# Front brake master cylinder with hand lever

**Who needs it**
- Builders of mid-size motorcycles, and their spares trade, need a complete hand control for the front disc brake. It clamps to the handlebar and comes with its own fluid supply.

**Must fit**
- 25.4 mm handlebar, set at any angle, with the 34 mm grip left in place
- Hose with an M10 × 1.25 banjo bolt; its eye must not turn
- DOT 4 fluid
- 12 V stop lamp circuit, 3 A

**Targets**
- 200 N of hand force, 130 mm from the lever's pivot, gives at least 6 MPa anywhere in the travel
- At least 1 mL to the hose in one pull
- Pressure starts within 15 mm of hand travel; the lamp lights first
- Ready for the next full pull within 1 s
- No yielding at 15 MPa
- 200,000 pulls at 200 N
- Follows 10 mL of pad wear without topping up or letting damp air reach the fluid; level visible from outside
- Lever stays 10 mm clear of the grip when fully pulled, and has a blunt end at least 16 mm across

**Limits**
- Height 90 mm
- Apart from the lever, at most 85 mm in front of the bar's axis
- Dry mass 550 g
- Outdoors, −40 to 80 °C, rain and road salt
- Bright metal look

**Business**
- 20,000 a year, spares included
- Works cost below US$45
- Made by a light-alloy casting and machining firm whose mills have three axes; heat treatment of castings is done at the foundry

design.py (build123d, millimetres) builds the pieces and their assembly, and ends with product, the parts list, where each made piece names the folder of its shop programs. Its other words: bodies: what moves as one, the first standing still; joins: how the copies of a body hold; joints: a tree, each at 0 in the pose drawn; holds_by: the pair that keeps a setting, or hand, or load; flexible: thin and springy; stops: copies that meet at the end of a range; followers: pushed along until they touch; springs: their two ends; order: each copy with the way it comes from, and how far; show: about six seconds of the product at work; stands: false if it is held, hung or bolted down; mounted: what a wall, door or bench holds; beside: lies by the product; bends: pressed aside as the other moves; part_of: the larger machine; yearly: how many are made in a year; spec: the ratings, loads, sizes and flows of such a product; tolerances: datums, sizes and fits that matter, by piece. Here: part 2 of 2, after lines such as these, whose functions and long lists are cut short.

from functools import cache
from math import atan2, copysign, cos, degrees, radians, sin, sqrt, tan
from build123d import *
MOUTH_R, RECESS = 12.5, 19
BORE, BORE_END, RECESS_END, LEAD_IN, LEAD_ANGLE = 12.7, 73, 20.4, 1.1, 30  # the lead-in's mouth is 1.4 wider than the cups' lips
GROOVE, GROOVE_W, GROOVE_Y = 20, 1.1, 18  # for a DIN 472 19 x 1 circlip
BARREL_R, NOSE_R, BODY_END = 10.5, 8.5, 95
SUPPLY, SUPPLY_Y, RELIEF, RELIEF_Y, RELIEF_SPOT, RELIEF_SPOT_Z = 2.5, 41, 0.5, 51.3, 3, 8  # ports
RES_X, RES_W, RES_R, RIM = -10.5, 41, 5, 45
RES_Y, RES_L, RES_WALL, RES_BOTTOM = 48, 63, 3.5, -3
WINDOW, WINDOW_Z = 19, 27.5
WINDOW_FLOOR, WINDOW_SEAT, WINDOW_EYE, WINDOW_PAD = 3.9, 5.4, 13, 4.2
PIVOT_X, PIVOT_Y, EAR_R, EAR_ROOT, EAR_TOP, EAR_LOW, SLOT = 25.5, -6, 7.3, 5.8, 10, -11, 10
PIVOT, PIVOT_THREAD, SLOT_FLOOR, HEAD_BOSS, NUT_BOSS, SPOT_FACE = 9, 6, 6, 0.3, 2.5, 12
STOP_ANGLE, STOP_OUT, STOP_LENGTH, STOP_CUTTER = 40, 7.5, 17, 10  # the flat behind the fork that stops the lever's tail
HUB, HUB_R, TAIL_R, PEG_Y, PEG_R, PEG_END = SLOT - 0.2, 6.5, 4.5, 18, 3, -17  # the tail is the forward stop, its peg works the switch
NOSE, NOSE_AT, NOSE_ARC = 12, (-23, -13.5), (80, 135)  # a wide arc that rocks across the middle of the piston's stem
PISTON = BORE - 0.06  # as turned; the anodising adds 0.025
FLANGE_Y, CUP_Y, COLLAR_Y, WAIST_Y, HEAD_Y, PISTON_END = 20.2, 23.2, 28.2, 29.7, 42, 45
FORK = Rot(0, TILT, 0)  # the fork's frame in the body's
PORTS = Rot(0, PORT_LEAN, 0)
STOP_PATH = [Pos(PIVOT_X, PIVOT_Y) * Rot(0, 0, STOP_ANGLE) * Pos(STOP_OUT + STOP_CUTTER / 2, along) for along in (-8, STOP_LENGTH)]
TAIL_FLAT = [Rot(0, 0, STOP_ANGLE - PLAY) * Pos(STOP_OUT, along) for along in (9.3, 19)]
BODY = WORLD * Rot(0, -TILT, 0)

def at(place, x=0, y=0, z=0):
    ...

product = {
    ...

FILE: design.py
    "tolerances": {  # the chain from the lever's stop to the relief port, and the running fits
        "Body": {"general": "ISO 2768-mK", "datums": [[0, RELIEF_Y + 10, -BORE / 2], [0, RECESS_END, -8.5], at(FORK, 18, 0, -SLOT / 2)], "features": [
            {"at": [0, RELIEF_Y + 10, -BORE / 2], "size": "H8", "ra": 0.4},
            {"at": [0, GROOVE_Y + GROOVE_W / 2, -GROOVE / 2], "size": "H11"},
            {"at": [0, GROOVE_Y, -(GROOVE + RECESS) / 4], "place": 0.05},
            {"at": at(PORTS, 0, RELIEF_Y, BORE / 2 + 0.4), "d": RELIEF, "position": 0.2},
            {"at": at(FORK, PIVOT_X - PIVOT / 2, PIVOT_Y, EAR_TOP - 2), "size": "H7", "position": 0.1},
            {"at": at(FORK, 18, 0, SLOT / 2), "place": 0.05},
            {"at": at(FORK * STOP_PATH[1], -STOP_CUTTER / 2, -4), "place": 0.1},
            {"at": [WINDOW_FLOOR + 3, RES_Y, WINDOW_Z - WINDOW / 2], "size": "H8"}]},
        "Lever": {"general": "ISO 2768-mK", "datums": [[-5.5, 0, -HUB / 2], [PIVOT / 2, 0, 0], at(TAIL_FLAT[0], y=4)], "features": [
            {"at": [PIVOT / 2, 0, 0], "size": "H7"},
            {"at": [-5.5, 0, HUB / 2], "place": 0.05},
            {"at": [NOSE_AT[0], NOSE_AT[1] + NOSE, 0], "position": 0.1}]},
        "Piston": {"general": "ISO 2768-fH", "features": [{"at": [PISTON / 2, 0, y + 1.5], "size": "h7", "ra": 0.8} for y in (FLANGE_Y, HEAD_Y)]}},

    "spec": {
        "use": "vehicle, outdoor",
        "celsius": [-40, 80],
        "volts": 12,
        "grams": 450,
        "mates": [["Body-1", "M10x1.25"]],  # and the saddle with a 25.4 mm handlebar
        "work": [{"drive": "lever", "by": "hand", "out": "piston", "travel": 11, "newtons": 950}],
        # The proof and working pressures act only ahead of the primary cup; the reservoir has none
        "loads": [{"joint": "lever", "newtons": 200}, {"in": "Body-1", "bar": 150}],
        "flows": [{"of": "brake fluid", "bar": 80, "in": at(BODY, RES_X, RES_Y, 20), "out": at(BODY, y=BODY_END - 3), "open": {"lever": 0}, "shut": {"lever": 10}, "bore": RELIEF}],
    },
}
